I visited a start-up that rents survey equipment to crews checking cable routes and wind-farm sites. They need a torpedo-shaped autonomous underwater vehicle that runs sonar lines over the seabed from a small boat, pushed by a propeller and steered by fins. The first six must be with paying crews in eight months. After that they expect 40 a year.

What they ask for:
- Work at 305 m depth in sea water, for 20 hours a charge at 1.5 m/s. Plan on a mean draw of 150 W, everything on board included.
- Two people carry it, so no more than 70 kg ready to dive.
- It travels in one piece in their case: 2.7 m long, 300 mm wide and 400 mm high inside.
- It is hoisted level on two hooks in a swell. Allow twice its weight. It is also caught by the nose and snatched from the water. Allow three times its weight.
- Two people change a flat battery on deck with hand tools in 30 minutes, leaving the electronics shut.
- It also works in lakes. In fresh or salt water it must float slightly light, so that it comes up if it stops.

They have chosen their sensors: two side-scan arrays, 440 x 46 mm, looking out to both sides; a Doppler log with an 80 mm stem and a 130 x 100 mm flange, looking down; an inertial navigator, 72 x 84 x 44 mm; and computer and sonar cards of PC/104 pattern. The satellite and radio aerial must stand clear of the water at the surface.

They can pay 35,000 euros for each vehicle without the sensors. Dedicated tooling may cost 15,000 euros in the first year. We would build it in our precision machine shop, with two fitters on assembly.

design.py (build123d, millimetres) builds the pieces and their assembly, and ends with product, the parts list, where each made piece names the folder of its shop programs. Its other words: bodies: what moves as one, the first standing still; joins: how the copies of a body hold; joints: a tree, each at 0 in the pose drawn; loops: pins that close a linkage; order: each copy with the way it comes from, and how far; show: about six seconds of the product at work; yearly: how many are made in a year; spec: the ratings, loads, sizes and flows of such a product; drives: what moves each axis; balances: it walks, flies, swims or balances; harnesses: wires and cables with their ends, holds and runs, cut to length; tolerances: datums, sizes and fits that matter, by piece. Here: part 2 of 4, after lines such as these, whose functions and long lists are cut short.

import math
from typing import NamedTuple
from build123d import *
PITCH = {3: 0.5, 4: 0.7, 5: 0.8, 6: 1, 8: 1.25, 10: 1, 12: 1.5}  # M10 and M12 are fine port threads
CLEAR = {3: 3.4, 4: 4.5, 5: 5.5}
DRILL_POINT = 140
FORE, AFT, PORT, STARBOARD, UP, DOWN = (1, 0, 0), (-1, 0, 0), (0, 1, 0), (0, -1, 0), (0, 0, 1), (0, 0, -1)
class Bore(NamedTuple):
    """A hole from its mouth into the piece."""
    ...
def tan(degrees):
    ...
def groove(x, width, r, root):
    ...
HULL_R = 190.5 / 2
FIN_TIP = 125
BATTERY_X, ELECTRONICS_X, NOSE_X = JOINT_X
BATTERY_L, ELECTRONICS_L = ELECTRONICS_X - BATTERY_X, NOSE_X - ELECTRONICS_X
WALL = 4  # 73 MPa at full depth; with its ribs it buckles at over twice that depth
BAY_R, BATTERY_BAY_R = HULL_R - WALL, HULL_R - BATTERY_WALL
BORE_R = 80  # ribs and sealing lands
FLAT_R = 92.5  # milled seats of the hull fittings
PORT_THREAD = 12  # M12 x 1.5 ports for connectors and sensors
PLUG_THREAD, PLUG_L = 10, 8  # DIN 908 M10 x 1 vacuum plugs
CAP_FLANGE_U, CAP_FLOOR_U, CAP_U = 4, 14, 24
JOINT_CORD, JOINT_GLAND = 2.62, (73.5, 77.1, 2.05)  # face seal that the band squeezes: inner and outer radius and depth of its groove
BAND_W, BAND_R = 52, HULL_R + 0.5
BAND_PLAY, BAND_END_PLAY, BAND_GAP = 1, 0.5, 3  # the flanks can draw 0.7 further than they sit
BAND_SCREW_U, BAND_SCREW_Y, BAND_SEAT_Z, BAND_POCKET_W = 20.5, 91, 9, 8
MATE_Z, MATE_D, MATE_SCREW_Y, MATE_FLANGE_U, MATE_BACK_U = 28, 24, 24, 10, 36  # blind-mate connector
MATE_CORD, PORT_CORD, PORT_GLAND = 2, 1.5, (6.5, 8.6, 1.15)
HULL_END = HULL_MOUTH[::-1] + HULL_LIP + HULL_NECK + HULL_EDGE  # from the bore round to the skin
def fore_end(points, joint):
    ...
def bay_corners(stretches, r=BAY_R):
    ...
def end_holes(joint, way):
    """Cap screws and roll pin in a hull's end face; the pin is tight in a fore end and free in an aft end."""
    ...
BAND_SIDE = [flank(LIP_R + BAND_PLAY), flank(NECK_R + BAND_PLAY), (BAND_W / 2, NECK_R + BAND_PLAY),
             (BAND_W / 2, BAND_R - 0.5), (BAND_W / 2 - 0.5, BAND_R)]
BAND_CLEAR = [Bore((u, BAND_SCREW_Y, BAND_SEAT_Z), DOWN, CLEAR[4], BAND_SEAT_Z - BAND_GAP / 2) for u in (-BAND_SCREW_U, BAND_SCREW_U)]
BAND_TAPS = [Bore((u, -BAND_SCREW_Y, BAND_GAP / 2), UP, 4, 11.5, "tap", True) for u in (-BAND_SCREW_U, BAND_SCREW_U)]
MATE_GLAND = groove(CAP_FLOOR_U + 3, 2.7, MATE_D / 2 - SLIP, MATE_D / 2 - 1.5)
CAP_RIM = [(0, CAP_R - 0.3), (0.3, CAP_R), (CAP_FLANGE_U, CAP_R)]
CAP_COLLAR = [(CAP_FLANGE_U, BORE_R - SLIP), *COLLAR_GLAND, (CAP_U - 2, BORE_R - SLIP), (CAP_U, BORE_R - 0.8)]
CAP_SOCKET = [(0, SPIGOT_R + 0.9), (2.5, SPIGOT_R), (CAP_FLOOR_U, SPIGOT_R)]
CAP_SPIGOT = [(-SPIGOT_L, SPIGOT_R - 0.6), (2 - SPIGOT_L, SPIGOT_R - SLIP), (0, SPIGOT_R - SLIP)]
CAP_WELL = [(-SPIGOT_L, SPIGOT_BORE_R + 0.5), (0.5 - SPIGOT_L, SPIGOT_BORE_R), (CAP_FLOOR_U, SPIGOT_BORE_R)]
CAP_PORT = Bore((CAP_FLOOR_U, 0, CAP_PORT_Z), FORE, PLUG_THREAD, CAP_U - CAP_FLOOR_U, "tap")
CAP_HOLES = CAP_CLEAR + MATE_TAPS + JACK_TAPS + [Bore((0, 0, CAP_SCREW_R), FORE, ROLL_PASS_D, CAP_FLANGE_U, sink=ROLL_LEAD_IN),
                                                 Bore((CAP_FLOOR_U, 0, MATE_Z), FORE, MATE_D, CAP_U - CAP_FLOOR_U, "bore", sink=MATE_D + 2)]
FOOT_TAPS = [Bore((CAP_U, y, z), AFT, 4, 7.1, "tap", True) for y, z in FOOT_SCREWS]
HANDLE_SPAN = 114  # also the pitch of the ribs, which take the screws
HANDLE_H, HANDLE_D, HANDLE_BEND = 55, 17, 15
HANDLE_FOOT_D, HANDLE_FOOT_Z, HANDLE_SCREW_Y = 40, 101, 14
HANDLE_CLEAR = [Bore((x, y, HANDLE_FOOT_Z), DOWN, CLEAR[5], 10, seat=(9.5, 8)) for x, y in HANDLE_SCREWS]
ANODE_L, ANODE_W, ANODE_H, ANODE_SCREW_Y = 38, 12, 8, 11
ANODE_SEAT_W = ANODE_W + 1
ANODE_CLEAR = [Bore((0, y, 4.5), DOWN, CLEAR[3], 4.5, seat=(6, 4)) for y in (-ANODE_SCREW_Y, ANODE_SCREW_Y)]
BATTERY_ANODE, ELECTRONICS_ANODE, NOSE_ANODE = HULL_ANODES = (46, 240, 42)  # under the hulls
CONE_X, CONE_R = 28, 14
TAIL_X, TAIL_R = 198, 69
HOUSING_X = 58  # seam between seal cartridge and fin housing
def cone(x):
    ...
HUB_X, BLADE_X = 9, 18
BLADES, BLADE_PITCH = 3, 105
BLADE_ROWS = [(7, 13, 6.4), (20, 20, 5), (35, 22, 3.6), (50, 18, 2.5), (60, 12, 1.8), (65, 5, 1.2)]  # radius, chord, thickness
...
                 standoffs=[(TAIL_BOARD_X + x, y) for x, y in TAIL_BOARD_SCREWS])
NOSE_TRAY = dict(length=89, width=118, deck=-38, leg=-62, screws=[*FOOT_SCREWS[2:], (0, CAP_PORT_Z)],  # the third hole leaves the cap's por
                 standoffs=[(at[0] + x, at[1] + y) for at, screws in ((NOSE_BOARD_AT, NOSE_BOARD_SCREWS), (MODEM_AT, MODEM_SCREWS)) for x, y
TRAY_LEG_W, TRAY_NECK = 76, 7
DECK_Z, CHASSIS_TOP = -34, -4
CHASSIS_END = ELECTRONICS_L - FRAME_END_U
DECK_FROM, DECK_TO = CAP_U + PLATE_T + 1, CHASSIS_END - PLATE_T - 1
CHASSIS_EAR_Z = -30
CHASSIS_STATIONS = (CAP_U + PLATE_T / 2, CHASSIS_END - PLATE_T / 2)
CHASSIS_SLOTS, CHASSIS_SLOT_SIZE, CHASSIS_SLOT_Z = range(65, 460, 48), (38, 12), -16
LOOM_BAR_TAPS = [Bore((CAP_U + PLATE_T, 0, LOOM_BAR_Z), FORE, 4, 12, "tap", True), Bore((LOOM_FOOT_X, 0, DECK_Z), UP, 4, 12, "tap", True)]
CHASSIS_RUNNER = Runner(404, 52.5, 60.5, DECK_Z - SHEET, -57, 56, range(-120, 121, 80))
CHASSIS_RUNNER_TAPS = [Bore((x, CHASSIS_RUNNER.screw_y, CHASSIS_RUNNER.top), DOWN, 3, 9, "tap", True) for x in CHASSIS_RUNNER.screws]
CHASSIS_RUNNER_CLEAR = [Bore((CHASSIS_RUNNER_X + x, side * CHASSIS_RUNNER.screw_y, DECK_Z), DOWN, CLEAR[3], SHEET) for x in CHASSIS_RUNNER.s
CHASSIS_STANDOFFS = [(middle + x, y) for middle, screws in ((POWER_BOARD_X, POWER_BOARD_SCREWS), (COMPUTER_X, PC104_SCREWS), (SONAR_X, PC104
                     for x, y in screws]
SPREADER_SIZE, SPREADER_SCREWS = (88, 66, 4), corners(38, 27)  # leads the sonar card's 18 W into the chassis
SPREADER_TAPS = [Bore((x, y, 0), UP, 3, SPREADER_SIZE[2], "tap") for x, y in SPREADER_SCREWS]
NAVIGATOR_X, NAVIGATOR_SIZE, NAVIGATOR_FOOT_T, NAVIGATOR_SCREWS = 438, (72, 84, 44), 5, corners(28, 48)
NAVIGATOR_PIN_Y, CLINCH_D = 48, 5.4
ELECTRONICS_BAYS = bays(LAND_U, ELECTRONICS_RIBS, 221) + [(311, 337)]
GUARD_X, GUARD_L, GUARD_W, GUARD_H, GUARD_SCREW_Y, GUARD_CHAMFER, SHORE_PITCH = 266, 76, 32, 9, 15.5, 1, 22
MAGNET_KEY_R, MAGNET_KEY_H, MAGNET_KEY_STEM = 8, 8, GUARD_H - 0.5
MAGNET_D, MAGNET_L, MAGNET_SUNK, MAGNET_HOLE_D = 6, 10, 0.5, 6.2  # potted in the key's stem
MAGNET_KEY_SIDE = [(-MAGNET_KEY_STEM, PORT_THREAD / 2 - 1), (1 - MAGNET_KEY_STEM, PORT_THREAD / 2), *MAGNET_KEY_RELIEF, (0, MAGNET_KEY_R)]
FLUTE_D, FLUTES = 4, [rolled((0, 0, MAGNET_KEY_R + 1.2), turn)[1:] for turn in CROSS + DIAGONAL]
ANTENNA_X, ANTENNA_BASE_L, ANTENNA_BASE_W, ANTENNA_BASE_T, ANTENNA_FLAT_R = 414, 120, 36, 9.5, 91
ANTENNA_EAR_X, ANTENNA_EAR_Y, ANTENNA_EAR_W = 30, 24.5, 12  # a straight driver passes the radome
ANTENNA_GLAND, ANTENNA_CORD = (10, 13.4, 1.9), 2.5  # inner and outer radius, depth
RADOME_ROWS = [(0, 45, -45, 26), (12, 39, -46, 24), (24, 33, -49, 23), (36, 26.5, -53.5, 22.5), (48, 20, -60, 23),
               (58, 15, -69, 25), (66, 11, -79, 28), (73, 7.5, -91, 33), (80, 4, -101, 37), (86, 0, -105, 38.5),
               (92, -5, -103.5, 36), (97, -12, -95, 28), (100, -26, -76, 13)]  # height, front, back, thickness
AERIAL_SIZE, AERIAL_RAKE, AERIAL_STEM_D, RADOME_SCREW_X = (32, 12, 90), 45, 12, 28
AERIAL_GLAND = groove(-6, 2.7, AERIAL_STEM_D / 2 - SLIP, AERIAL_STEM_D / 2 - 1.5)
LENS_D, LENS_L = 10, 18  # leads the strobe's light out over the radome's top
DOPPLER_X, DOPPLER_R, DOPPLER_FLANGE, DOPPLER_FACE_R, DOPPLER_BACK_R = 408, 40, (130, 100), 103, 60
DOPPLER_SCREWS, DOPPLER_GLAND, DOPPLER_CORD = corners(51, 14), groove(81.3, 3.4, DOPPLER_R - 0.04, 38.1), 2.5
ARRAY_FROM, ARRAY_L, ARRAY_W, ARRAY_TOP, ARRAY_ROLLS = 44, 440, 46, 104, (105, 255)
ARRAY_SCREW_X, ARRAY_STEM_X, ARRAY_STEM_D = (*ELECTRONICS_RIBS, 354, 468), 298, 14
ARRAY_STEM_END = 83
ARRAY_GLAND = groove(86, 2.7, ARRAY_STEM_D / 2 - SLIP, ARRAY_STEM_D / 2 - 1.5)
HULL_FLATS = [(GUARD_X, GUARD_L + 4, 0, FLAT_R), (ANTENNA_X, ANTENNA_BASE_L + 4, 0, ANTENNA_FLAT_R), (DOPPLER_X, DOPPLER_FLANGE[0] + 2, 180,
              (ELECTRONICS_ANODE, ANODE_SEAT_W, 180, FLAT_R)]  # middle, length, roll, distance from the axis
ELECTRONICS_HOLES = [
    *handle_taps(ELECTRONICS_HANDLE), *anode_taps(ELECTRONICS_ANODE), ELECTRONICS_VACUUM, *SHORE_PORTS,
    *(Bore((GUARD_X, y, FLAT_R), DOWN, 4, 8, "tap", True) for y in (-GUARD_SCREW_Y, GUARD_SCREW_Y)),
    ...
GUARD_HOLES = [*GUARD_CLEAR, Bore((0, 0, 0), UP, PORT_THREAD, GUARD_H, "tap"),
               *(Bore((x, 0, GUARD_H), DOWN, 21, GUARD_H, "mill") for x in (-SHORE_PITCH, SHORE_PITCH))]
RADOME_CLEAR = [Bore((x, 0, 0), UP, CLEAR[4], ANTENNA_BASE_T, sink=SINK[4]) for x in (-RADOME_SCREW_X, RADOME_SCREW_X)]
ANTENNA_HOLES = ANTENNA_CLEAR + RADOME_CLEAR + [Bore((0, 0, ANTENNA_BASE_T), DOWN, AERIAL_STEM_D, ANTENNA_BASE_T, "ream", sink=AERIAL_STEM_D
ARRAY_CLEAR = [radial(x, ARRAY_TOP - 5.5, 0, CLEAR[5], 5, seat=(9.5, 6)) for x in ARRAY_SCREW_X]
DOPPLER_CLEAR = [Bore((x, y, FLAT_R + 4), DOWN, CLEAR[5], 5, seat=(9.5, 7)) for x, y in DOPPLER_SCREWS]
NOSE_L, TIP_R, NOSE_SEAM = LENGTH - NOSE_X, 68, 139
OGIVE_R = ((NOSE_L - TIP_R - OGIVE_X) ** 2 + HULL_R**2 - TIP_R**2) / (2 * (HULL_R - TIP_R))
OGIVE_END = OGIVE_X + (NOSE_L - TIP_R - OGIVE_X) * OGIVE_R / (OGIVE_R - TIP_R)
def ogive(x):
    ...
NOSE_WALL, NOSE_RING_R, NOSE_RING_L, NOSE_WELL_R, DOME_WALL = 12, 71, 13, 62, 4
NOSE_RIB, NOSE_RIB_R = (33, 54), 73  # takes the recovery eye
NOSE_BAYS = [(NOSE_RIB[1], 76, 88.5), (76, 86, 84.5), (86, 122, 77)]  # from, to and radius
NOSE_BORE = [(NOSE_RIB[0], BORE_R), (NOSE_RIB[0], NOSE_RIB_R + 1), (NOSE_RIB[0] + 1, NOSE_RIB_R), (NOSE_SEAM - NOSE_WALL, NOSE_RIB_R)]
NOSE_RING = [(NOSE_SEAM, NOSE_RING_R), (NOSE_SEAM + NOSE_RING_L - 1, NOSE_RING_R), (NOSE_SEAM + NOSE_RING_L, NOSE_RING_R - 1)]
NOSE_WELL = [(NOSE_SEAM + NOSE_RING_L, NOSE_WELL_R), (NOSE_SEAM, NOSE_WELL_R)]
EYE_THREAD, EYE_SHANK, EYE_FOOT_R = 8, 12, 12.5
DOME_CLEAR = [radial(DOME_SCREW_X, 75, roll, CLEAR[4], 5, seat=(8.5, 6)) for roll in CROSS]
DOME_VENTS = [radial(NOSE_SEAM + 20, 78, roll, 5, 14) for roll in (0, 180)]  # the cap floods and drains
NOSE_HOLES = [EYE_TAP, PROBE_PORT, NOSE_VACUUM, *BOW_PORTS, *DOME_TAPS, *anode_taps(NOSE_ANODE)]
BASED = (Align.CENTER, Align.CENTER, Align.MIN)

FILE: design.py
HUNG = (Align.CENTER, Align.CENTER, Align.MAX)


# ---- Features that many pieces share

def outline(points, plane=Plane.XY):
    """A closed sketch through corners and arcs."""
    with BuildSketch(plane) as sketch:
        with BuildLine():
            for a, b in zip(points, [*points[1:], points[0]]):
                if len(b) > 2:
                    RadiusArc(a[:2], b[:2], b[2])
                else:
                    Line(a[:2], b)
        make_face()
    return sketch.sketch


def pilot(hole):
    """Diameter and depth of the drill that goes before tap or reamer."""
    if hole.kind == "tap":
        return hole.d - PITCH[hole.d], hole.depth + 1.6 * PITCH[hole.d]
    if hole.kind == "ream":
        return round(hole.d - 0.2, 1), hole.depth + 0.6
    return hole.d, hole.depth


def mouth(hole):
    """The place of a screw or fitting that bears on the hole's mouth."""
    return Plane(hole.at, x_dir=PORT if hole.along[0] else FORE, z_dir=-Vector(hole.along)).location


def drill(holes):
    """Cuts the holes into the piece that is being built."""
    cutters = []
    for hole in holes:
        r = hole.d / 2
        side = [(0, 0)]
        if hole.seat:
            side = [(0, hole.seat[1]), (hole.seat[0] / 2, hole.seat[1]), (hole.seat[0] / 2, 0)]
        side += [(hole.sink / 2, 0), (r, r - hole.sink / 2)] if hole.sink else [(r, 0)]
        side.append((r, -hole.depth))
        if hole.blind and hole.kind in ("drill", "tap", "ream"):
            d, depth = pilot(hole)
            if d < hole.d:
                side += [(d / 2, -hole.depth), (d / 2, -depth)]
            side.append((0, -depth - d / 2 / tan(DRILL_POINT / 2)))
        else:
            side.append((0, -hole.depth))
        cutters.append(mouth(hole) * revolve(outline(side, Plane.XZ), Axis.Z, mode=Mode.PRIVATE))
    add(cutters, mode=Mode.SUBTRACT)


def foil(plane, front, back, thickness, edge=1.0):
    """A symmetric NACA section from front to back along the plane's x, with a blunt trailing edge."""
    stations = (1, 0.8, 0.6, 0.4, 0.25, 0.12, 0.04, 0.01)
    half = [5 * thickness * (0.2969 * s**0.5 - 0.126 * s - 0.3516 * s**2 + 0.2843 * s**3 - 0.1036 * s**4) + s * edge / 2 for s in stations]
    side = [(front + (back - front) * s, y) for s, y in zip(stations, half)]
    knots = [(1 - s**0.5) / 2 for s in stations]  # alike in all sections, for a fair loft
    with BuildSketch(plane) as sketch:
        with BuildLine():
            add(Edge.make_spline([*side, (front, 0), *[(x, -y) for x, y in side[::-1]]], parameters=[*knots, 0.5, *[1 - k for k in knots[::-1]]]))
            Line((back, -half[0]), (back, half[0]))
        make_face()
    return sketch.sketch


def hull_disc(r, top):
    """A disc across the hull with flat sides for the rails, cut off at the height top."""
    with BuildSketch(Plane.YZ) as sketch:
        Circle(r)
        with Locations((0, top)):
            Rectangle(2 * PLATE_Y, 3 * r, align=HUNG[1:], mode=Mode.INTERSECT)
    return sketch.sketch


def hull_flat(middle, length, roll=180, r=FLAT_R):
    """Mills a seat across the hull that is being built."""
    add(Rot(roll, 0, 0) * Pos(middle, 0, r) * Box(length, HULL_R, 10, align=BASED, mode=Mode.PRIVATE), mode=Mode.SUBTRACT)


def face_groove(gland, plane=Plane.XY):
    with BuildSketch(plane) as sketch:
        Circle(gland[1])
        Circle(gland[0], mode=Mode.SUBTRACT)
    return sketch.sketch


# ---- Hull

def make_tail_cone():
    inside = [*bay_corners(TAIL_BAYS)[:1:-1], (*TAIL_THROAT, WALL - TAPER_R), *TAIL_MOUTH[::-1]]
    with BuildPart() as tail:
        revolve(outline([*TAIL_EDGE, (TAPER_END, HULL_R, TAPER_R), *TAIL_SEAM, *fore_end(HULL_END, BATTERY_X), *inside]), Axis.X)
        drill(TAIL_HOLES + end_holes(BATTERY_X, -1))
    return tail.part


def make_battery_hull():
    with BuildPart() as hull:
        revolve(outline(HULL_END + fore_end(HULL_END, BATTERY_L) + bay_corners(BATTERY_BAYS, BATTERY_BAY_R)[::-1]), Axis.X)
        hull_flat(BATTERY_ANODE, ANODE_SEAT_W)
        drill(BATTERY_HOLES + end_holes(0, 1) + end_holes(BATTERY_L, -1))
    return hull.part


def make_electronics_hull():
    with BuildPart() as hull:
        revolve(outline(HULL_END + fore_end(HULL_END, ELECTRONICS_L) + bay_corners(ELECTRONICS_BAYS)[::-1]), Axis.X)
        for flat in HULL_FLATS:
            hull_flat(*flat)
        drill(ELECTRONICS_HOLES + end_holes(0, 1) + end_holes(ELECTRONICS_L, -1))
    return hull.part


def make_nose_shell():
    hollows = [(NOSE_RIB[1], NOSE_RIB_R), *((x, r) for *ends, r in NOSE_BAYS for x in ends), (NOSE_BAYS[-1][1], NOSE_RIB_R)]
    inside = [*NOSE_BORE[:-1], *hollows, NOSE_BORE[-1], (NOSE_SEAM - NOSE_WALL, 0), (NOSE_SEAM, 0)]
    with BuildPart() as nose:
        revolve(outline([*HULL_END, (*ogive(NOSE_SEAM), OGIVE_R), *NOSE_RING, *NOSE_WELL, *inside[::-1]]), Axis.X)
        hull_flat(NOSE_ANODE, ANODE_SEAT_W)
        drill(NOSE_HOLES + end_holes(0, 1))
    return nose.part


def make_nose_cap():
    seat_r, seat_end = NOSE_RING_R + 0.25, NOSE_SEAM + NOSE_RING_L + 0.5
    shrink = (TIP_R - DOME_WALL) / TIP_R
    blend = (NOSE_L - TIP_R + (OGIVE_END - NOSE_L + TIP_R) * shrink, ogive(OGIVE_END)[1] * shrink)
    with BuildPart() as cap:
        revolve(outline([(NOSE_SEAM, seat_r), ogive(NOSE_SEAM), (*ogive(OGIVE_END), OGIVE_R), (NOSE_L, 0, TIP_R),
                         (NOSE_L - DOME_WALL, 0), (*blend, DOME_WALL - TIP_R), (seat_end, seat_r)]), Axis.X)
        drill(DOME_CLEAR + DOME_VENTS)
    return cap.part


def make_socket_cap():
    with BuildPart() as cap:
        revolve(outline([*CAP_RIM, *CAP_COLLAR, (CAP_U, 0), (CAP_FLOOR_U, 0), *CAP_SOCKET[::-1]]), Axis.X)
        drill([*CAP_HOLES, *FOOT_TAPS, CAP_PORT])
    return cap.part


def make_pin_cap():
    with BuildPart() as cap:
        revolve(outline([*CAP_SPIGOT, *CAP_RIM, *CAP_COLLAR, (CAP_U, 0), (CAP_FLOOR_U, 0), *CAP_WELL[::-1]]), Axis.X)
        extrude(face_groove(JOINT_GLAND, Plane.YZ), amount=JOINT_GLAND[2], mode=Mode.SUBTRACT)
        drill([*CAP_HOLES, *BEAM_SOCKETS, CAP_PORT])
    return cap.part


def make_keel_plate():
    """About the hull's axis, from the bottom round to port."""
    with BuildPart() as plate:
        with BuildSketch(Plane.XZ):
            with Locations((0, -BAY_R)):
                Rectangle(KEEL_L, KEEL_T, align=BASED[1:])
        revolve(axis=Axis.X, revolution_arc=KEEL_ARC)
    return plate.part


def band_pockets():
    with BuildSketch(Plane.XY.offset(BAND_SEAT_Z)) as sketch:
        with Locations(*[(hole.at[0], BAND_SCREW_Y + 5) for hole in BAND_CLEAR]):
            SlotCenterToCenter(10, BAND_POCKET_W, rotation=90)
    return sketch.sketch


def make_band_half():
    with BuildPart() as band:
        revolve(outline(BAND_SIDE + fore_end(BAND_SIDE, 0)), Axis.X)
        split(bisect_by=Plane.XY.offset(BAND_GAP / 2))
        extrude(band_pockets(), amount=BAND_R, mode=Mode.SUBTRACT)
        drill(BAND_CLEAR + BAND_TAPS)
    return band.part


def make_handle():
    top, half = HULL_R + HANDLE_H - HANDLE_D / 2, HANDLE_SPAN / 2
    with BuildPart() as handle:
        with BuildLine(Plane.XZ) as path:
            FilletPolyline((-half, HULL_R), (-half, top), (half, top), (half, HULL_R), radius=HANDLE_BEND)
        with BuildSketch(Plane((-half, 0, HULL_R))):
            Circle(HANDLE_D / 2)
        sweep(path=path.line)
        with Locations((-half, 0, HANDLE_FOOT_Z), (half, 0, HANDLE_FOOT_Z)):
            Cylinder(HANDLE_FOOT_D / 2, 10, align=HUNG)
            Cone(HANDLE_FOOT_D / 2, HANDLE_D / 2 + 2, 3, align=BASED)
            Cone(HANDLE_D / 2 + 4, HANDLE_D / 2 - 1, 9, align=BASED)
        Cylinder(HULL_R, 2 * HANDLE_SPAN, rotation=(0, 90, 0), mode=Mode.SUBTRACT)
        drill(HANDLE_CLEAR)
    return handle.part


def make_port_guard():
    with BuildPart() as guard:
        with BuildSketch() as plan:
            SlotOverall(GUARD_L, GUARD_W)
            SlotCenterToCenter(2 * GUARD_SCREW_Y, 13, rotation=90)
            fillet([v for v in plan.vertices() if abs(v.X) < GUARD_W / 2 and abs(abs(v.Y) - GUARD_W / 2) < 0.1], 4.5)
        extrude(plan.sketch, amount=GUARD_H)
        chamfer(guard.faces().sort_by(Axis.Z)[-1].outer_wire().edges(), GUARD_CHAMFER)
        drill(GUARD_HOLES)
    return guard.part


def make_magnet_key():
    """Screwed into the port guard, it switches the vehicle on."""
    with BuildPart() as key:
        side = [(-MAGNET_KEY_STEM, 0), *MAGNET_KEY_SIDE, (MAGNET_KEY_H - 0.5, MAGNET_KEY_R), (MAGNET_KEY_H, MAGNET_KEY_R - 0.5), (MAGNET_KEY_H, 0)]
        revolve(outline([(r, z) for z, r in side], Plane.XZ), Axis.Z)
        with Locations(*FLUTES):
            Cylinder(FLUTE_D / 2, MAGNET_KEY_H, align=BASED, mode=Mode.SUBTRACT)
        drill([Bore((0, 0, -MAGNET_KEY_STEM), UP, MAGNET_HOLE_D, MAGNET_L + MAGNET_SUNK)])
    return key.part


def make_antenna_base():
    with BuildPart() as base:
        with BuildSketch() as plan:
            SlotOverall(ANTENNA_BASE_L, ANTENNA_BASE_W)
            with Locations((-ANTENNA_EAR_X, 0), (ANTENNA_EAR_X, 0)):
                SlotCenterToCenter(2 * ANTENNA_EAR_Y, ANTENNA_EAR_W, rotation=90)
            fillet([v for v in plan.vertices() if abs(v.Y) < ANTENNA_EAR_Y - 1 and abs(abs(v.X) - ANTENNA_EAR_X) < ANTENNA_EAR_W / 2 + 1], 4.5)
        extrude(amount=ANTENNA_BASE_T)
        extrude(face_groove(ANTENNA_GLAND), amount=ANTENNA_GLAND[2], mode=Mode.SUBTRACT)
        drill(ANTENNA_HOLES)
    return base.part


def aerial_side(play):
    half, height = AERIAL_SIZE[0] / 2 + play, AERIAL_SIZE[2]
    return outline([(-half, 0), (half, 0), (half - AERIAL_RAKE, height), (-half - AERIAL_RAKE, height)], Plane.XZ)


def make_radome():
    with BuildPart() as radome:
        loft([foil(Plane.XY.offset(z), front, back, thickness, 4) for z, front, back, thickness in RADOME_ROWS])
        extrude(aerial_side(0.2), amount=AERIAL_SIZE[1] / 2 + 0.2, both=True, mode=Mode.SUBTRACT)
        drill([Bore(hole.at, UP, 5, 10) for hole in RADOME_CLEAR])  # for heat-set inserts
        drill([Bore((-AERIAL_RAKE, 0, AERIAL_SIZE[2] - 1), UP, LENS_D + 0.2, LENS_L)])
    return radome.part


# ---- Propeller drive

def make_propeller():
    sections = []
    for r, chord, thickness in BLADE_ROWS:
        rise = math.atan(BLADE_PITCH / (2 * math.pi * r))
        plane = Plane((BLADE_X, 0, -r), x_dir=(math.sin(rise), math.cos(rise), 0), z_dir=DOWN)
        sections.append(foil(plane, chord / 2, -chord / 2, thickness, 0.9))
    with BuildPart() as propeller:
        revolve(outline([(HUB_X, 0), cone(HUB_X), cone(CONE_X - 1), (CONE_X - 1, 0)]), Axis.X)
        blade = loft(sections, mode=Mode.PRIVATE)
        with Locations(*[Rot(360 / BLADES * k, 0, 0) for k in range(BLADES)]):
            add(blade)
        drill([Bore((HUB_SEAT_X, 0, 0), AFT, 6.2, HUB_SEAT_X, seat=(2 * HUB_SEAT_R + 0.2, CONE_X))])
        with Locations((DRIVE_PIN_X - 1.8, 0, 0)):  # slot for the drive pin
            Box(10, 3.1, DRIVE_PIN_L + 0.6, align=(Align.MIN, Align.CENTER, Align.CENTER), mode=Mode.SUBTRACT)
    return propeller.part


def make_propeller_nut():
    with BuildPart() as nut:
        revolve(outline([(0, 3), cone(0), cone(HUB_X), (HUB_X, 3)]), Axis.X)
        with Locations(*[Rot(roll, 0, 0) * Pos(0, 0, NUT_FLATS / 2) for roll in (0, 180)]):
            Box(2 * NUT_FLAT_L, 20, 5, align=BASED, mode=Mode.SUBTRACT)
        drill([NUT_LOCK])
    return nut.part


def keyseat():
    with BuildSketch(Plane((KEY_X, 0, JOURNAL_R - KEY_SUNK))) as sketch:
        SlotOverall(KEY_L, KEY_W)
    return sketch.sketch


def make_propeller_shaft():
    with BuildPart() as shaft:
        revolve(outline([(SHAFT_TIP[0][0], 0), *SHAFT_TIP, *SHAFT_AFT, *SHAFT_FORE, (SHAFT_END, 0)]), Axis.X)
        extrude(keyseat(), amount=KEY_W, mode=Mode.SUBTRACT)
        drill([DRIVE_PIN_HOLE])
    return shaft.part


def make_seal_cartridge():
    with BuildPart() as cartridge:
        revolve(outline([cone(CONE_X), cone(CARTRIDGE_FACE_X), *CARTRIDGE_SPIGOT, *CARTRIDGE_RECESS[::-1], *CARTRIDGE_BORE[::-1]]), Axis.X)
        for roll in CARTRIDGE_ROLLS:  # room for the screws' heads
            with BuildSketch(Plane(Rot(roll, 0, 0) * Pos(CARTRIDGE_SEAT_X, 0, CARTRIDGE_SCREW_R + 5) * Rot(0, 90, 0))):
                SlotCenterToCenter(10, CARTRIDGE_SLOT_W)
            extrude(amount=CONE_X - CARTRIDGE_SEAT_X, mode=Mode.SUBTRACT)
        drill(CARTRIDGE_CLEAR)
    return cartridge.part


def make_backup_ring():
    return make_ring(2 * THROAT_R, 2 * BACKUP_R, BACKUP_T)


def make_fin_housing():
    with BuildPart() as housing:
        revolve(outline([cone(HOUSING_X), cone(TAIL_X), *STERN_SPIGOT, *GEAR_ROOM[::-1], *THRUST_BORE[::-1]]), Axis.X)
        with Locations(*[Rot(roll, 0, 0) * Pos(ANODE_X, 0, ANODE_Z) for roll in ANODE_ROLLS]):
            Box(ANODE_SEAT_W, 2 * TAIL_R, 10, align=BASED, mode=Mode.SUBTRACT)
        drill(FIN_BORES + CARTRIDGE_TAPS + STERN_TAPS + FLANGE_TAPS + ANODE_TAPS)
    return housing.part


def servo_seat(x, roll):
    return Plane(Rot(roll, 0, 0) * Pos(x + LINK_L, 0, SERVO_SEAT_Z))


def servo_window(x, roll):
    """The opening for a servo's case, widened where its crank goes in and swings from stop to stop."""
    with BuildSketch(servo_seat(x, roll)) as sketch:
        with Locations((SERVO_MIDDLE, 0)):
            RectangleRounded(SERVO_L + 0.6, SERVO_WINDOW_W, 3.3)
        with Locations((0, ARM - 3)):
            RectangleRounded(SERVO_WINDOW_W, 18, 3.3)
    return sketch.sketch


def make_drive_housing():
    with BuildPart() as housing:
        revolve(outline(DRIVE_AFT + DRIVE_FORE + DRIVE_BORE[::-1]), Axis.X)
        for x, roll in FIN_SETS:
            with Locations(servo_seat(x, roll).location * Pos(SERVO_MIDDLE, 0, 0)):
                Box(SERVO_SEAT_L, 2 * DRIVE_R, 5, align=BASED, mode=Mode.SUBTRACT)
            extrude(servo_window(x, roll), amount=TILLER_Z - SERVO_SEAT_Z, mode=Mode.SUBTRACT)
        drill(DRIVE_HOLES)
    return housing.part


def make_end_bell():
    with BuildPart() as bell:
        revolve(outline(BELL_AFT + BELL_FORE + BELL_BORE[::-1]), Axis.X)
        drill(BELL_HOLES)
    return bell.part


def make_rotor_hub():
    with BuildPart() as hub:
        revolve(outline(ROTOR_HUB_SKIN + ROTOR_HUB_BORE[::-1]), Axis.X)
        with Locations((KEY_X, 0, 0)):
            Box(ROTOR_HUB_END - ROTOR_HUB_X, KEY_W, KEYWAY_TOP, align=BASED, mode=Mode.SUBTRACT)
    return hub.part


# ---- Fin gear

def fin_about(shaft_x):
    """A fin along Z, with the origin where its shaft's line meets the hull's axis."""
    def section(z, slim=1.0, short=0.0):
        chord = FIN_TIP_CHORD + (FIN_TIP - z) * tan(FIN_SWEEP) - short
        return foil(Plane.XY.offset(z), FIN_TRAIL_X + chord - shaft_x, FIN_TRAIL_X - shaft_x, FIN_THICK * chord * slim)

    root = [(x - shaft_x, r + FIN_GAP) for x, r in (cone(CONE_X), cone(TAIL_X))]
    with BuildPart() as fin:
        loft([section(GEAR_ROOM_R), section(FIN_TIP - 4), section(FIN_TIP - 1.2, 0.75, 1.2), section(FIN_TIP, 0.35, 4)], ruled=True)
        extrude(outline([*root, (root[1][0], 0), (root[0][0], 0)], Plane.XZ), amount=20, both=True, mode=Mode.SUBTRACT)
        with Locations((0, 0, BUSH_SEAT_Z + BUSH_FLANGE_T + 0.3)):
            Cylinder(6.5, cone(shaft_x)[1] - BUSH_SEAT_Z + 5, align=BASED)
        drill([Bore((0, 0, STOCK_TO), DOWN, 2 * STOCK_R + 0.15, STOCK_TO), *(Bore((0, -10, z), PORT, 3, 20) for z in FIN_PIN_Z)])
    return fin.part


def make_rudder_fin():
    return fin_about(RUDDER_X)


def make_elevator_fin():
    return fin_about(ELEVATOR_X)


def make_fin_shaft():
    side = [(STOCK_FROM, 0), *STOCK_INNER, *STOCK_GLANDS[0], *STOCK_GLANDS[1], *STOCK_OUTER, (STOCK_TO, 0)]
    with BuildPart() as shaft:
        revolve(outline(side, Plane.ZX), Axis.Z)
        drill(STOCK_HOLES)
    return shaft.part


def make_fin_liner():
    with BuildPart() as liner:
        revolve(outline(LINER_SKIN + LINER_BORE[::-1], Plane.ZX), Axis.Z)
    return liner.part

def yoke_plan():
    wing = [(LUG / 2, -LUG_TO), (WING_Y, WING_RELIEF - LUG_TO), (WING_Y, WING_T - LUG_TO)]
    with BuildSketch(Plane.YZ) as plan:
        Circle(BOW_R[1])
        Rectangle(LUG, 2 * LUG_TO)
        Circle(BOW_R[0], mode=Mode.SUBTRACT)
        with Locations((BOW_EDGE_Y, 0)):  # the bow passes the propeller shaft on one side
            Rectangle(2 * BOW_R[1], 2 * LUG_FROM, align=(Align.MIN, Align.CENTER), mode=Mode.SUBTRACT)
        with Locations((0, TILLER_Z)):
            Rectangle(TILLER_Y, TILLER_T, align=(Align.MIN, Align.MIN))
        Polygon(*wing, *[(-y, z) for y, z in wing[::-1]], align=None)
        roots = [v for v in plan.vertices() if abs(abs(v.X) - LUG / 2) < 0.01 and round(abs(v.Y), 1) not in (LUG_FROM, LUG_TO)]
        fillet(roots + [v for v in plan.vertices() if abs(v.X - BOW_EDGE_Y) < 0.01 and abs(v.Y) > BOW_R[0]], 2.1)
    return plan.sketch


def make_yoke():
    with BuildPart() as yoke:
        extrude(yoke_plan(), amount=YOKE_T / 2, both=True)
        with Locations((0, 0, (LUG_FROM + LUG_TO) / 2), (0, 0, -(LUG_FROM + LUG_TO) / 2)):
            Box(LUG, LUG, LUG_TO - LUG_FROM)
        drill([*YOKE_CLEAR, YOKE_BORE, TILLER_TAP])
    return yoke.part


def link_blank():
    with BuildSketch() as sketch:
        Rectangle(LINK_L, LINK_W, align=(Align.MIN, Align.CENTER))
        with Locations((0, 0), (LINK_L, 0)):
            Circle(LINK_EYE_R)
    return sketch.sketch


def make_link():
    with BuildPart() as link:
        extrude(link_blank(), amount=LINK_T)
        drill(LINK_HOLES)
    return link.part


def make_crank():
    lean = math.asin((CRANK_HUB_R - CRANK_TIP_R) / ARM)
    hub = (CRANK_HUB_R * math.cos(lean), CRANK_HUB_R * math.sin(lean))
    tip = (CRANK_TIP_R * math.cos(lean), ARM + CRANK_TIP_R * math.sin(lean))
    with BuildPart() as crank:
        extrude(outline([tip, (-tip[0], tip[1], -CRANK_TIP_R), (-hub[0], hub[1]), (0, -CRANK_HUB_R, -CRANK_HUB_R), (*hub, -CRANK_HUB_R)]),
                amount=CRANK_T, dir=UP)
        drill(CRANK_HOLES)
        hex_socket(CRANK_T, 2 * OUTPUT_FLAT, CRANK_T)
    return crank.part


# ---- Battery rack

def make_frame_plate():
    with BuildPart() as plate:
        extrude(hull_disc(PLATE_R, FRAME_TOP), amount=PLATE_T / 2, both=True)
        with BuildSketch(Plane.YZ):
            with Locations((0, (WINDOW_FROM + WINDOW_TO) / 2)):
                RectangleRounded(WINDOW_W, WINDOW_TO - WINDOW_FROM, 12)
        extrude(amount=PLATE_T, both=True, mode=Mode.SUBTRACT)
        drill(FRAME_HOLES)
    return plate.part


def make_end_beam():
    half = [(PLATE_Y, RAIL_Z - RAIL_H / 2), (PLATE_Y, RAIL_Z + RAIL_H / 2), (BEAM_SHOULDER_Y, RAIL_Z + RAIL_H / 2), BEAM_CROWN]
    with BuildPart() as beam:
        with BuildSketch(Plane.YZ) as plan:
            Polygon(*half, *[(-y, z) for y, z in half[::-1]], align=None)
            fillet([v for v in plan.vertices() if abs(v.X) < PLATE_Y - 1], 8)
            RectangleRounded(BEAM_GATE_W, BORE_R, 8, align=HUNG[1:], mode=Mode.SUBTRACT)
        extrude(amount=PLATE_T / 2, both=True)
        drill(BEAM_HOLES)
    return beam.part


def make_pack_plate():
    with BuildPart() as plate:
        extrude(hull_disc(PLATE_R, PACK_TOP), amount=PLATE_T / 2, both=True)
        fillet(plate.edges().filter_by(Axis.X).group_by(Axis.Z)[-1], 10)
        drill(PACK_PLATE_HOLES)
    return plate.part


def make_trim_weight():
    with BuildPart() as weight:
        extrude(hull_disc(WEIGHT_R, RAIL_Z + RAIL_H / 2), amount=WEIGHT_T / 2, both=True)
        with BuildSketch(Plane.YZ):
            with Locations((0, 0)):
                RectangleRounded(2 * (PLATE_Y - WEIGHT_EAR), -2 * WEIGHT_SADDLE_Z, 12)
        extrude(amount=WEIGHT_T, both=True, mode=Mode.SUBTRACT)
        drill(SIDE_TAPS)
    return weight.part


def make_rail():
    with BuildPart() as rail:
        Box(RAIL_L, RAIL_T, RAIL_H, align=(Align.MIN, Align.MIN, Align.CENTER))
        with BuildSketch(Plane.XZ):
            for x, length in RAIL_SLOTS:
                with Locations((x, 0)):
                    SlotOverall(length, RAIL_SLOT_H)
        extrude(amount=2 * RAIL_T, both=True, mode=Mode.SUBTRACT)
        drill(RAIL_HOLES + RAIL_TAPS)
    return rail.part


def ramped_strip(runner, holes):
    with BuildPart() as strip:
        extrude(outline(runner.section(), Plane.YZ), amount=runner.length / 2, both=True)
        for way in (1, -1):
            split(bisect_by=Plane((way * runner.length / 2, 0, runner.top), z_dir=(-way, 0, tan(RUNNER_RAMP))))
        drill(holes)
    return strip.part


def make_rack_runner():
    return ramped_strip(RACK_RUNNER, RACK_RUNNER_CLEAR)


def make_chassis_runner():
    return ramped_strip(CHASSIS_RUNNER, CHASSIS_RUNNER_TAPS)


def holder_blank():
    """The comb and posts of a cell holder, without their holes."""
    half = HOLDER_QUARTER + [(-y, z) for y, z in HOLDER_QUARTER[::-1]]
    with BuildPart() as blank:
        with BuildSketch(Plane.YZ.offset(HOLDER_INSET)) as comb:
            Polygon(*half, *[(-y, -z) for y, z in half], align=None)
            fillet(comb.vertices(), 6)
        extrude(amount=HOLDER_T)
        for reach in (-HOLDER_INSET, BRICK_L / 2 - HOLDER_INSET):
            with BuildSketch(Plane.YZ.offset(HOLDER_INSET)):
                with Locations(*TIE_RODS):
                    Circle(POST_R)
            extrude(amount=reach, taper=POST_DRAFT)
    return blank.part


def make_cell_holder():
    """Two of these, post to post, hold a brick of cells."""
    blank, seat_d = holder_blank(), CELL_D + 2 * CELL_BOND
    with BuildPart() as holder:
        add(blank)
        drill([Bore((HOLDER_INSET, y, z), FORE, seat_d, HOLDER_T, sink=seat_d + 2 * GLUE_WELL) for y, z in BRICK_CELLS])
        with BuildSketch(Plane.YZ):
            with Locations(*TIE_RODS):
                Circle(POST_BORE_R)
        extrude(amount=BRICK_L / 2, taper=POST_DRAFT, mode=Mode.SUBTRACT)
    return holder.part


def brick_face():
    return outline([*BUS_EDGE, *[(-y, z) for y, z in BUS_EDGE[::-1]]])


def fused_blank(field, cells):
    """A plate with its tab, slotted round a pad over each cell; the necks point to the middle of their group."""
    with BuildSketch() as slot:
        for grown, mode in ((NECK_SLOT, Mode.ADD), (0, Mode.SUBTRACT)):
            Circle(WELD_PAD_R + grown, mode=mode)
            Rectangle(WELD_PAD_R + NECK_L, NECK_W + 2 * grown, align=(Align.MIN, Align.CENTER), mode=mode)
    with BuildSketch() as sketch:
        add(field)
        with Locations((TAB_Y, 0)):
            Rectangle(TAB_W, TAB_Z, align=BASED[1:])
        with Locations(*[Pos(y, z) * Rot(0, 0, math.degrees(math.atan2(-z, math.copysign(CELL_FIRST_Y + CELL_COLUMN, y) - y))) for y, z in cells]):
            add(slot.sketch, mode=Mode.SUBTRACT)
    return sketch.sketch


def bus_blank():
    return fused_blank(outline([(BUS_FROM, -BUS_TOP[1]), *BUS_EDGE, (BUS_FROM, BUS_TOP[1])]), GROUP_CELLS)


def bridge_blank():
    return fused_blank(brick_face(), BRICK_CELLS)


def make_bus_plate():
    with BuildPart() as plate:
        extrude(bus_blank(), amount=BUS_T / 2, both=True)
    return plate.part


def make_bridge_plate():
    with BuildPart() as plate:
        extrude(bridge_blank(), amount=BUS_T / 2, both=True)
    return plate.part


def make_series_link():
    with BuildPart() as link:
        Box(TAB_W, SERIES_LINK_H, 2 * PAD_ROOM)
    return link.part


def make_cell_pad():
    with BuildPart() as pad:
        extrude(brick_face(), amount=PAD_T / 2, both=True)
    return pad.part


def insulator_blank():
    """It laps over the rims of one group, and two posts locate it."""
    half = [GROUP_CELLS[-1], max(GROUP_CELLS, key=lambda at: at[1])]
    with BuildSketch() as sketch:
        Polygon(*half, *[(y, -z) for y, z in half[::-1]], align=None)
        offset(amount=CELL_D / 2 + INSULATOR_LAP)
        with Locations(*GROUP_CELLS):
            Circle(INSULATOR_WINDOW_D / 2, mode=Mode.SUBTRACT)
        with Locations(*TIE_RODS):
            Circle(POST_R + 0.3, mode=Mode.SUBTRACT)
    return sketch.sketch


def make_cell_insulator():
    with BuildPart() as insulator:
        extrude(insulator_blank(), amount=INSULATOR_T)
    return insulator.part


def make_pack_cover():
    """A hood over a pack's tabs, links and sense wires."""
    with BuildPart() as cover:
        with BuildSketch(Plane.YZ):
            with Locations((0, COVER_FROM)):
                RectangleRounded(COVER_W, 2 * (COVER_TO - COVER_FROM), 6)
                RectangleRounded(COVER_W - 2 * COVER_T, 2 * (COVER_TO - COVER_FROM - COVER_T), 6 - COVER_T, mode=Mode.SUBTRACT)
                Rectangle(COVER_W, COVER_TO, align=HUNG[1:], mode=Mode.SUBTRACT)
        extrude(amount=PACK_L)
        with Locations(*[(hole.at[0], 0, COVER_TO) for hole in COVER_CLEAR]):
            Cylinder(4.5, COVER_TO - PACK_TOP + PACK_Z, align=HUNG)
        drill(COVER_CLEAR)
    return cover.part


# ---- Trays and boards

def bent_tray(length, width, deck, leg, screws, standoffs):
    """A deck along X whose top lies at the height deck, with a leg bent up or down to the height leg at x = 0."""
    far, near = (deck - TRAY_T, deck) if leg > deck else (deck, deck - TRAY_T)
    with BuildPart() as tray:
        with BuildSketch(Plane.XZ) as side:
            add(outline([(0, far), (length, far), (length, near), (TRAY_T, near), (TRAY_T, leg), (0, leg)]))
            fillet(side.vertices().sort_by_distance((0, far, 0))[0], 2 * TRAY_T)
            fillet(side.vertices().sort_by_distance((TRAY_T, near, 0))[0], TRAY_T)
        extrude(amount=TRAY_LEG_W / 2, both=True)
        with BuildSketch(Plane((TRAY_NECK, 0, deck))):
            RectangleRounded(length - TRAY_NECK, width, 3, align=(Align.MIN, Align.CENTER))
        extrude(amount=-TRAY_T)
        drill([Bore((0, y, z), FORE, CLEAR[4], TRAY_T) for y, z in screws] + [Bore((x, y, deck), DOWN, STANDOFF_D, TRAY_T) for x, y in standoffs])
    return tray.part


def make_tail_tray():
    return bent_tray(**TAIL_TRAY)


def make_nose_tray():
    return bent_tray(**NOSE_TRAY)


def deck_holes():
    """x, y and diameter of each hole in the chassis' deck."""
    return ([(x, y, STANDOFF_D) for x, y in CHASSIS_STANDOFFS] + [(NAVIGATOR_X + x, y, CLINCH_D) for x, y in NAVIGATOR_SCREWS]
            + [(NAVIGATOR_X, y, 3.2) for y in (-NAVIGATOR_PIN_Y, NAVIGATOR_PIN_Y)] + [(LOOM_FOOT_X, 0, CLEAR[4])]
            + [(SONAR_X + x, y, CLEAR[3]) for x, y in SPREADER_SCREWS])


def chassis_side(plane):
    """A slotted side rail with an ear at each end; the sketch's y is the height."""
    with BuildSketch(plane) as sketch:
        with Locations((CAP_U, CHASSIS_EAR_Z)):
            RectangleRounded(CHASSIS_END - CAP_U, CHASSIS_TOP - CHASSIS_EAR_Z, 2, align=(Align.MIN, Align.MIN))
        with Locations(*[(x, CHASSIS_SLOT_Z) for x in CHASSIS_SLOTS]):
            SlotOverall(*CHASSIS_SLOT_SIZE, mode=Mode.SUBTRACT)
        with Locations(*[(x, z) for x in CHASSIS_STATIONS for z in SIDE_SCREW_Z]):
            Circle(CLEAR[4] / 2, mode=Mode.SUBTRACT)
    return sketch.sketch


def make_chassis():
    with BuildPart() as chassis:
        with BuildSketch(Plane.YZ.offset(DECK_FROM)):
            RectangleRounded(2 * (PLATE_Y + SHEET), 2 * (SHEET - DECK_Z), BEND_R + SHEET)
            RectangleRounded(2 * PLATE_Y, -2 * DECK_Z, BEND_R, mode=Mode.SUBTRACT)
            with Locations((0, CHASSIS_EAR_Z)):
                Rectangle(2 * BORE_R, BORE_R, align=BASED[1:], mode=Mode.SUBTRACT)
        extrude(amount=DECK_TO - DECK_FROM)
        for offset in (PLATE_Y, -PLATE_Y - SHEET):
            extrude(chassis_side(Plane.XZ.offset(offset)), amount=SHEET)
        drill([Bore((x, y, DECK_Z), DOWN, d, SHEET) for x, y, d in deck_holes()] + CHASSIS_RUNNER_CLEAR)
    return chassis.part


def spreader_blank():
    with BuildSketch() as sketch:
        RectangleRounded(*SPREADER_SIZE[:2], 4)
        with Locations(*SWITCH_SCREWS):  # room for the card's nuts
            Circle(4, mode=Mode.SUBTRACT)
    return sketch.sketch


def make_heat_spreader():
    with BuildPart() as spreader:
        extrude(spreader_blank(), amount=SPREADER_SIZE[2])
        drill(SPREADER_TAPS)
    return spreader.part


def make_loom_bar():
    start = CAP_U + PLATE_T
    with BuildPart() as bar:
        with BuildLine(Plane.XZ) as path:
            FilletPolyline((start, LOOM_BAR_Z), (LOOM_FOOT_X, LOOM_BAR_Z), (LOOM_FOOT_X, DECK_Z), radius=LOOM_BAR_BEND)
        with BuildSketch(Plane((start, 0, LOOM_BAR_Z), z_dir=FORE)):
            Circle(LOOM_BAR_D / 2)
        sweep(path=path.line)
        drill(LOOM_BAR_TAPS)
    return bar.part


def bare_board(size, screws):
    with BuildPart() as board:
        with BuildSketch():
            Rectangle(*size)
            with Locations(*screws):
                Circle(1.6, mode=Mode.SUBTRACT)
        extrude(amount=BOARD_T)
    return board.part


def make_pack_monitor():
    return bare_board(MONITOR_SIZE, MONITOR_SCREWS)


def make_tail_controller():
    return bare_board(TAIL_BOARD_SIZE, TAIL_BOARD_SCREWS)


def make_power_board():
    return bare_board(POWER_BOARD_SIZE, POWER_BOARD_SCREWS)


def make_nose_board():
    return bare_board(NOSE_BOARD_SIZE, NOSE_BOARD_SCREWS)


# ---- Standard parts

def hex_socket(top, flats, depth):
    with BuildSketch(Plane.XY.offset(top)) as sketch:
        RegularPolygon(flats / 2, 6, major_radius=False)
    extrude(sketch.sketch, amount=-depth, mode=Mode.SUBTRACT)


def shank(d, length):
    return [(d / 2, 0.12 * d - length), (0.38 * d, -length), (0, -length)]


def make_cap_screw(d, length):
    """ISO 4762."""
    head, key = {3: (5.5, 2.5), 4: (7, 3), 5: (8.5, 4)}[d]
    with BuildPart() as screw:
        revolve(outline([(0, d), (0.45 * head, d), (head / 2, 0.9 * d), (head / 2, 0), (d / 2, 0), *shank(d, length)], Plane.XZ), Axis.Z)
        hex_socket(d, key, 0.55 * d)
    return screw.part


def make_button_screw(d, length):
    """ISO 7380."""
    key, top = {3: 2, 4: 2.5}[d], 0.55 * d
    with BuildPart() as screw:
        revolve(outline([(0, top), (0.42 * d, top), (0.95 * d, 0.08 * d, d), (0.95 * d, 0), (d / 2, 0), *shank(d, length)], Plane.XZ), Axis.Z)
        hex_socket(top, key, 0.33 * d)
    return screw.part


def make_sunk_screw(d, length):
    """ISO 10642."""
    with BuildPart() as screw:
        revolve(outline([(0, 0), (1.12 * d, 0), (d / 2, -0.62 * d), *shank(d, length)], Plane.XZ), Axis.Z)
        hex_socket(0, {3: 2, 4: 2.5}[d], 0.44 * d)
    return screw.part


def make_set_screw(length):
    """ISO 4026 M3."""
    with BuildPart() as screw:
        revolve(outline([(0, 0), (1.5, 0), *shank(3, length)], Plane.XZ), Axis.Z)
        hex_socket(0, 1.5, 1.5)
    return screw.part


def make_pivot_screw():
    """Shoulder screw; the shoulder seats on z = 0."""
    r = PIVOT_D / 2 - 0.02
    with BuildPart() as screw:
        revolve(outline([(0, PIVOT_L + 3), (3.5, PIVOT_L + 3), (3.5, PIVOT_L), (r, PIVOT_L), (r, 0), (1.5, 0), *shank(3, TILLER_T)], Plane.XZ), Axis.Z)
        hex_socket(PIVOT_L + 3, 2, 2)
    return screw.part


def make_ring(bore, outside, length):
    """Washers, sleeves, bushes, bearing rings and clinch standoffs."""
    with BuildPart() as ring:
        Cylinder(outside / 2, length, align=BASED)
        Hole(bore / 2)
    return ring.part


def make_pin(d, length):
    with BuildPart() as pin:
        Cylinder(d / 2, length, align=BASED)
        chamfer(pin.edges().filter_by(GeomType.CIRCLE), d / 10)
    return pin.part


def make_spring_pin(length):
    """ISO 8752, 3 across, about its middle."""
    with BuildPart() as pin:
        Cylinder(1.5, length)
        chamfer(pin.edges().filter_by(GeomType.CIRCLE), 0.25)
        Hole(0.9)
        with Locations((1.5, 0, 0)):
            Box(2, 0.3, length, mode=Mode.SUBTRACT)
    return pin.part


def make_cell():
    """Size 18650, plus upward."""
    with BuildPart() as cell:
        Cylinder(CELL_D / 2, CELL_L - CELL_CAP_H, align=BASED)
        Cylinder(CELL_CAP_D / 2, CELL_L, align=BASED)
    return cell.part


def make_tie_rod():
    with BuildPart() as rod:
        Cylinder(2.5, TIE_ROD_L, align=HUNG)
    return rod.part


def make_lock_nut():
    """ISO 7040 M5."""
    with BuildPart() as nut:
        with BuildSketch():
            RegularPolygon(4, 6, major_radius=False)
        extrude(amount=4.7)
        Cylinder(3.6, 6.2, align=BASED)
        Hole(2.5)
    return nut.part


def make_bearing_nut():
    """Its narrow face, at z = 0, bears on the inner ring alone."""
    side = [(JOURNAL_R, 0), (6.75, 0), (BEARING_NUT_R, 1.3), (BEARING_NUT_R, BEARING_NUT_W), (JOURNAL_R, BEARING_NUT_W)]
    with BuildPart() as nut:
        revolve(outline(side, Plane.XZ), Axis.Z)
        with PolarLocations(BEARING_NUT_R, 4):
            Box(4, 3, BEARING_NUT_W, align=BASED, mode=Mode.SUBTRACT)
    return nut.part


def make_clinch_nut():
    with BuildPart() as nut:
        Cylinder(7.9 / 2, 2, align=BASED)
        Cylinder(CLINCH_D / 2, 0.9, align=HUNG)
        Hole(2)
    return nut.part


def make_insert():
    with BuildPart() as insert:
        Cylinder(2.5, 8, align=HUNG)
        Hole(2)
    return insert.part


def make_pillar():
    """Hexagon standoff M3 with a stud."""
    with BuildPart() as pillar:
        with BuildSketch():
            RegularPolygon(2.75, 6, major_radius=False)
        extrude(amount=PILLAR_L)
        Cylinder(1.5, 6, align=HUNG)
        drill([Bore((0, 0, PILLAR_L), DOWN, 3, 7)])
    return pillar.part


def make_o_ring(root_r, cord):
    with BuildPart() as ring:
        Torus(root_r + cord / 2, cord / 2)
    return ring.part


def make_circlip():
    with BuildPart() as ring:
        with BuildSketch():
            with Locations((0, 0.35)):
                Circle(CLIP_R + 1.45)
            with Locations((0, -5.5)):
                Rectangle(8.4, 5.2)
            Circle(CLIP_R + 3.3, mode=Mode.INTERSECT)
            Circle(CLIP_R, mode=Mode.SUBTRACT)
            Rectangle(2.4, 10, align=HUNG[1:], mode=Mode.SUBTRACT)
            with Locations((-2.7, -6), (2.7, -6)):
                Circle(0.75, mode=Mode.SUBTRACT)
        extrude(amount=CLIP_T)
    return ring.part


def make_key():
    with BuildPart() as key:
        with BuildSketch():
            SlotOverall(KEY_L, KEY_W + KEY_FIT)
        extrude(amount=KEY_W)
    return key.part


def make_flanged_bush():
    with BuildPart() as bush:
        Cylinder(7.5, BUSH_FLANGE_T, align=BASED)
        Cylinder(BUSH_R, OUTER_BUSH_L, align=HUNG)
        Hole(STOCK_R)
    return bush.part


def make_lip_seal(outer):
    """The open side, with the spring, faces the sea at +z."""
    case = [(outer - 0.4, 0), (outer + 0.04, 0.7), (outer + 0.04, SEAL_W), (outer - 1.7, SEAL_W), (outer - 1.7, 2)]
    lip = [(TRACK_R + r, z) for r, z in ((2.1, 2), (1.8, 3), (2.1, 4), (2.5, 6.6), (1.6, 6.6), (0, 5.4), (0, 4.6), (0.5, 2), (0.5, 0))]
    with BuildPart() as seal:
        revolve(outline(case + lip, Plane.XZ), Axis.Z)
    return seal.part


def make_vacuum_plug():
    with BuildPart() as plug:
        Cylinder(7, 3, align=BASED)
        Cylinder(PLUG_THREAD / 2, PLUG_L, align=HUNG)
        hex_socket(3, 5, 5)
    return plug.part


def make_recovery_eye():
    with BuildPart() as eye:
        Cone(EYE_FOOT_R, 9, 9, align=BASED)
        Cylinder(EYE_THREAD / 2, EYE_SHANK, align=HUNG)
        with Locations((0, 0, 21)):
            Torus(16, 3.5, rotation=(0, 90, 0))
        hex_socket(10, 6, 6)
    return eye.part


def make_anode():
    with BuildPart() as anode:
        with BuildSketch():
            SlotOverall(ANODE_L, ANODE_W, rotation=90)
        extrude(amount=ANODE_H)
        fillet(anode.edges().group_by(Axis.Z)[-1], 2)
        drill(ANODE_CLEAR)
    return anode.part


# ---- Bought units

def make_stator():
    with BuildPart() as stack:
        Cylinder(STATOR_R, STACK, align=BASED)
        Hole(AIR_GAP_R)
        with PolarLocations(AIR_GAP_R, 18):  # slot mouths
            Box(2.4, 1.2, STACK, align=BASED, mode=Mode.SUBTRACT)
    return stack.part


def make_windings():
    """Both winding heads; the upper has the phase leads at +x and the Hall board at -x."""
    with BuildPart() as windings:
        with Locations((0, 0, -WINDING_H), (0, 0, STACK)):
            Cylinder(STATOR_R - 2, WINDING_H, align=BASED)
        Hole(AIR_GAP_R + 1.3)
        ends = windings.edges().filter_by(GeomType.CIRCLE).group_by(Axis.Z)
        chamfer(ends[0] + ends[-1], 1.5)
        with Locations((0, 0, -WINDING_H), (0, 0, STACK + WINDING_H)):
            with PolarLocations(LEAD_R, 18, 10):  # between the coils
                Box(9, 1, 1.5 * WINDING_H, mode=Mode.SUBTRACT)
        with Locations((-LEAD_R, 0, STACK + WINDING_H), (LEAD_R, 0, STACK + WINDING_H)):
            Box(3, 8, LEAD_L, align=BASED)
    return windings.part


def make_rotor():
    outer = AIR_GAP_R - 0.6
    with BuildPart() as rotor:
        with Locations((0, 0, STACK / 2)):
            Cylinder(outer, STACK + 2 * ROTOR_OVERHANG)
            with PolarLocations(outer, 20):  # between the magnets
                Box(5, 0.5, 2 * STACK, mode=Mode.SUBTRACT)
        Hole(ROTOR_BORE_R)
    return rotor.part


def make_servo_case():
    """About its output's axis, at its distance from the hull's axis."""
    with BuildPart() as case:
        with BuildSketch(Plane((SERVO_MIDDLE, 0, SERVO_FACE_Z))):
            RectangleRounded(SERVO_L, SERVO_W, 3)
        extrude(amount=SERVO_BACK_Z - SERVO_FACE_Z)
        with BuildSketch(Plane((SERVO_MIDDLE, 0, SERVO_SEAT_Z))):
            RectangleRounded(SERVO_L + 2 * SERVO_EAR_L, SERVO_W, 2)
        extrude(amount=SERVO_EAR_T)
        drill([Bore((x, y, SERVO_SEAT_Z), UP, CLEAR[3], SERVO_EAR_T) for x, y in SERVO_SCREWS] + [Bore((0, 0, SERVO_FACE_Z), UP, 2 * OUTPUT_R + 0.05, 10)])
    return case.part


def make_servo_output():
    with BuildPart() as output:
        with BuildSketch(Plane.XY.offset(TILLER_Z)):
            RegularPolygon(OUTPUT_FLAT - OUTPUT_PLAY, 6, major_radius=False)
        extrude(amount=CRANK_T)
        with Locations((0, 0, TILLER_Z + CRANK_T)):
            Cylinder(OUTPUT_R - 0.01, SERVO_FACE_Z + 10 - TILLER_Z - CRANK_T, align=BASED)
    return output.part


def make_blind_mate(plug):
    """Either half of the connector between two modules, along X as in its cap."""
    with BuildPart() as half:
        with BuildSketch(Plane.YZ.offset(MATE_FLANGE_U)):
            RectangleRounded(2 * MATE_SCREW_Y + 12, 32, 6)
        extrude(amount=CAP_FLOOR_U - MATE_FLANGE_U)
        r = MATE_GLAND[0][1]
        revolve(outline([(CAP_FLOOR_U, 0), (CAP_FLOOR_U, r), *MATE_GLAND, (CAP_U - 0.5, r), (CAP_U, r - 0.5), (CAP_U, 0)]), Axis.X)
        with BuildSketch(Plane.YZ.offset(CAP_U)):
            Rectangle(19.5, 11)
        extrude(amount=MATE_BACK_U - CAP_U)
        with BuildSketch(Plane.YZ.offset(MATE_FLANGE_U)):
            SlotOverall(36, 22)
            if not plug:
                SlotOverall(31, 17, mode=Mode.SUBTRACT)
        extrude(amount=0.5 - MATE_FLANGE_U)
        if plug:
            with BuildSketch(Plane.YZ.offset(0.5)):
                SlotOverall(30, 16)
            extrude(amount=0.5 - MATE_FLANGE_U)
            chamfer(half.edges().group_by(Axis.X)[0], 1.5)
        drill([Bore((CAP_FLOOR_U, y, 0), AFT, CLEAR[4], CAP_FLOOR_U - MATE_FLANGE_U) for y in (-MATE_SCREW_Y, MATE_SCREW_Y)])
    return half.part


def port_unit(side):
    """A round unit on an M12 stem, grooved for a face seal; side lists its corners (r, z) above the seat."""
    inner, outer, depth = PORT_GLAND
    with BuildPart() as unit:
        revolve(outline([*shank(PORT_THREAD, NOSE_WALL)[::-1], (PORT_THREAD / 2, 0), *groove(inner, outer - inner, 0, depth), *side], Plane.XZ), Axis.Z)
    return unit.part


def make_valve_body():
    blank = port_unit([(VALVE_R, 0), (VALVE_R, VALVE_H - 1), (VALVE_R - 1, VALVE_H), (0, VALVE_H)])
    with BuildPart() as body:
        add(blank)
        Hole(VALVE_BORE_R)
        with BuildSketch():
            Rectangle(2 * VALVE_BORE_R + 1, 1.5)
            Circle(VALVE_GUIDE_R)
            Circle(POPPET_STEM_R + 0.05, mode=Mode.SUBTRACT)
        extrude(amount=3)
        drill([Bore((0, y, VALVE_H), DOWN, 2.5, 2.5) for y in (3.5 - VALVE_R, VALVE_R - 3.5)])  # for a pin spanner
    return body.part


def make_valve_poppet():
    with BuildPart() as poppet:
        Cylinder(POPPET_R, POPPET_H, align=BASED)
        fillet(poppet.edges().group_by(Axis.Z)[-1], 1.5)
        Cylinder(POPPET_STEM_R, VALVE_H, align=HUNG)
        with Locations((0, 0, -VALVE_H)):
            Cylinder(VALVE_GUIDE_R, NOSE_WALL - 1, align=HUNG)
    return poppet.part


def make_shore_connector():
    return port_unit([(9.5, 0), (9.5, 7), (8, 7), (8, 16), (6, 18), (0, 18)])


def make_ct_probe():
    return port_unit([(13, 0), (13, 9), (9, 14), (9, 52), (5, 56, -4), (0, 56)])


def make_modem_transducer():
    return port_unit([(16, 0), (16, 6), (23, 6), (23, 42), (13, 52, -10), (0, 52)])


def make_depth_sensor():
    return port_unit([(10, 0), (10, 20), (8, 22), (2, 22), (2, 18), (0, 18)])


def make_beacon():
    return port_unit([(15, 0), (15, 46), (12, 49), (0, 49)])


def make_side_scan_array():
    with BuildPart() as array:
        with BuildSketch(Plane((ARRAY_FROM + ARRAY_L / 2, 0, BAY_R))):
            RectangleRounded(ARRAY_L, ARRAY_W, 18)
        extrude(amount=ARRAY_TOP - BAY_R)
        fillet(array.edges().group_by(Axis.Z)[-1], 7)
        Cylinder(HULL_R, 2 * ELECTRONICS_L, rotation=(0, 90, 0), mode=Mode.SUBTRACT)
        r, stem_axis = ARRAY_GLAND[0][1], Axis((ARRAY_STEM_X, 0, 0), UP)
        revolve(outline([(ARRAY_STEM_END, 0), (ARRAY_STEM_END, r - 0.5), (ARRAY_STEM_END + 1, r), *ARRAY_GLAND, (HULL_R + 1, r), (HULL_R + 1, 0)],
                        Plane.ZX.shift_origin(stem_axis.position)), stem_axis)
        drill(ARRAY_CLEAR)
    return array.part


def make_doppler_head():
    """Looks along +z, at its distance from the hull's axis."""
    with BuildPart() as head:
        with BuildSketch(Plane.XY.offset(BORE_R + 3)):
            Ellipse(DOPPLER_FLANGE[0] / 2, DOPPLER_FLANGE[1] / 2)
        extrude(amount=DOPPLER_FACE_R - BORE_R - 3)
        fillet(head.edges().group_by(Axis.Z)[-1], 4)
        with BuildSketch(Plane.YZ):  # the saddle bears on the hull's flat
            Circle(HULL_R + 0.3)
            with Locations((0, FLAT_R)):
                Rectangle(HULL_R, WALL, align=BASED[1:], mode=Mode.SUBTRACT)
        extrude(amount=DOPPLER_FLANGE[0], both=True, mode=Mode.SUBTRACT)
        r = DOPPLER_GLAND[0][1]
        revolve(outline([(DOPPLER_BACK_R, 0), (DOPPLER_BACK_R, r - 1), (DOPPLER_BACK_R + 2, r), *DOPPLER_GLAND, (HULL_R, r), (HULL_R, 0)], Plane.ZX), Axis.Z)
        drill(DOPPLER_CLEAR)
    return head.part


def make_aerial():
    with BuildPart() as aerial:
        extrude(aerial_side(0), amount=AERIAL_SIZE[1] / 2, both=True)
        r, tip = AERIAL_GLAND[0][1], -ANTENNA_BASE_T
        revolve(outline([(tip, 0), (tip, r - 0.5), (tip + 1, r), *AERIAL_GLAND, (0, r), (0, 0)], Plane.ZX), Axis.Z)
    return aerial.part


def make_strobe_lens():
    with BuildPart() as lens:
        revolve(outline([(0, 0), (LENS_D / 2, 0), (LENS_D / 2, LENS_L - 4), (0, LENS_L, -5.2)], Plane.XZ), Axis.Z)
    return lens.part


def make_navigator():
    with BuildPart() as unit:
        Box(*NAVIGATOR_SIZE, align=BASED)
        fillet(unit.edges().filter_by(Axis.Z), 6)
        with BuildSketch():
            RectangleRounded(NAVIGATOR_SIZE[0], 2 * NAVIGATOR_PIN_Y + 12, 4)
        extrude(amount=NAVIGATOR_FOOT_T)
        with Locations((0, -NAVIGATOR_PIN_Y, 0), (0, NAVIGATOR_PIN_Y, 0)):
            Cylinder(1.5, 3, align=HUNG)
        drill([Bore((x, y, 0), UP, CLEAR[4], NAVIGATOR_FOOT_T) for x, y in NAVIGATOR_SCREWS])
    return unit.part
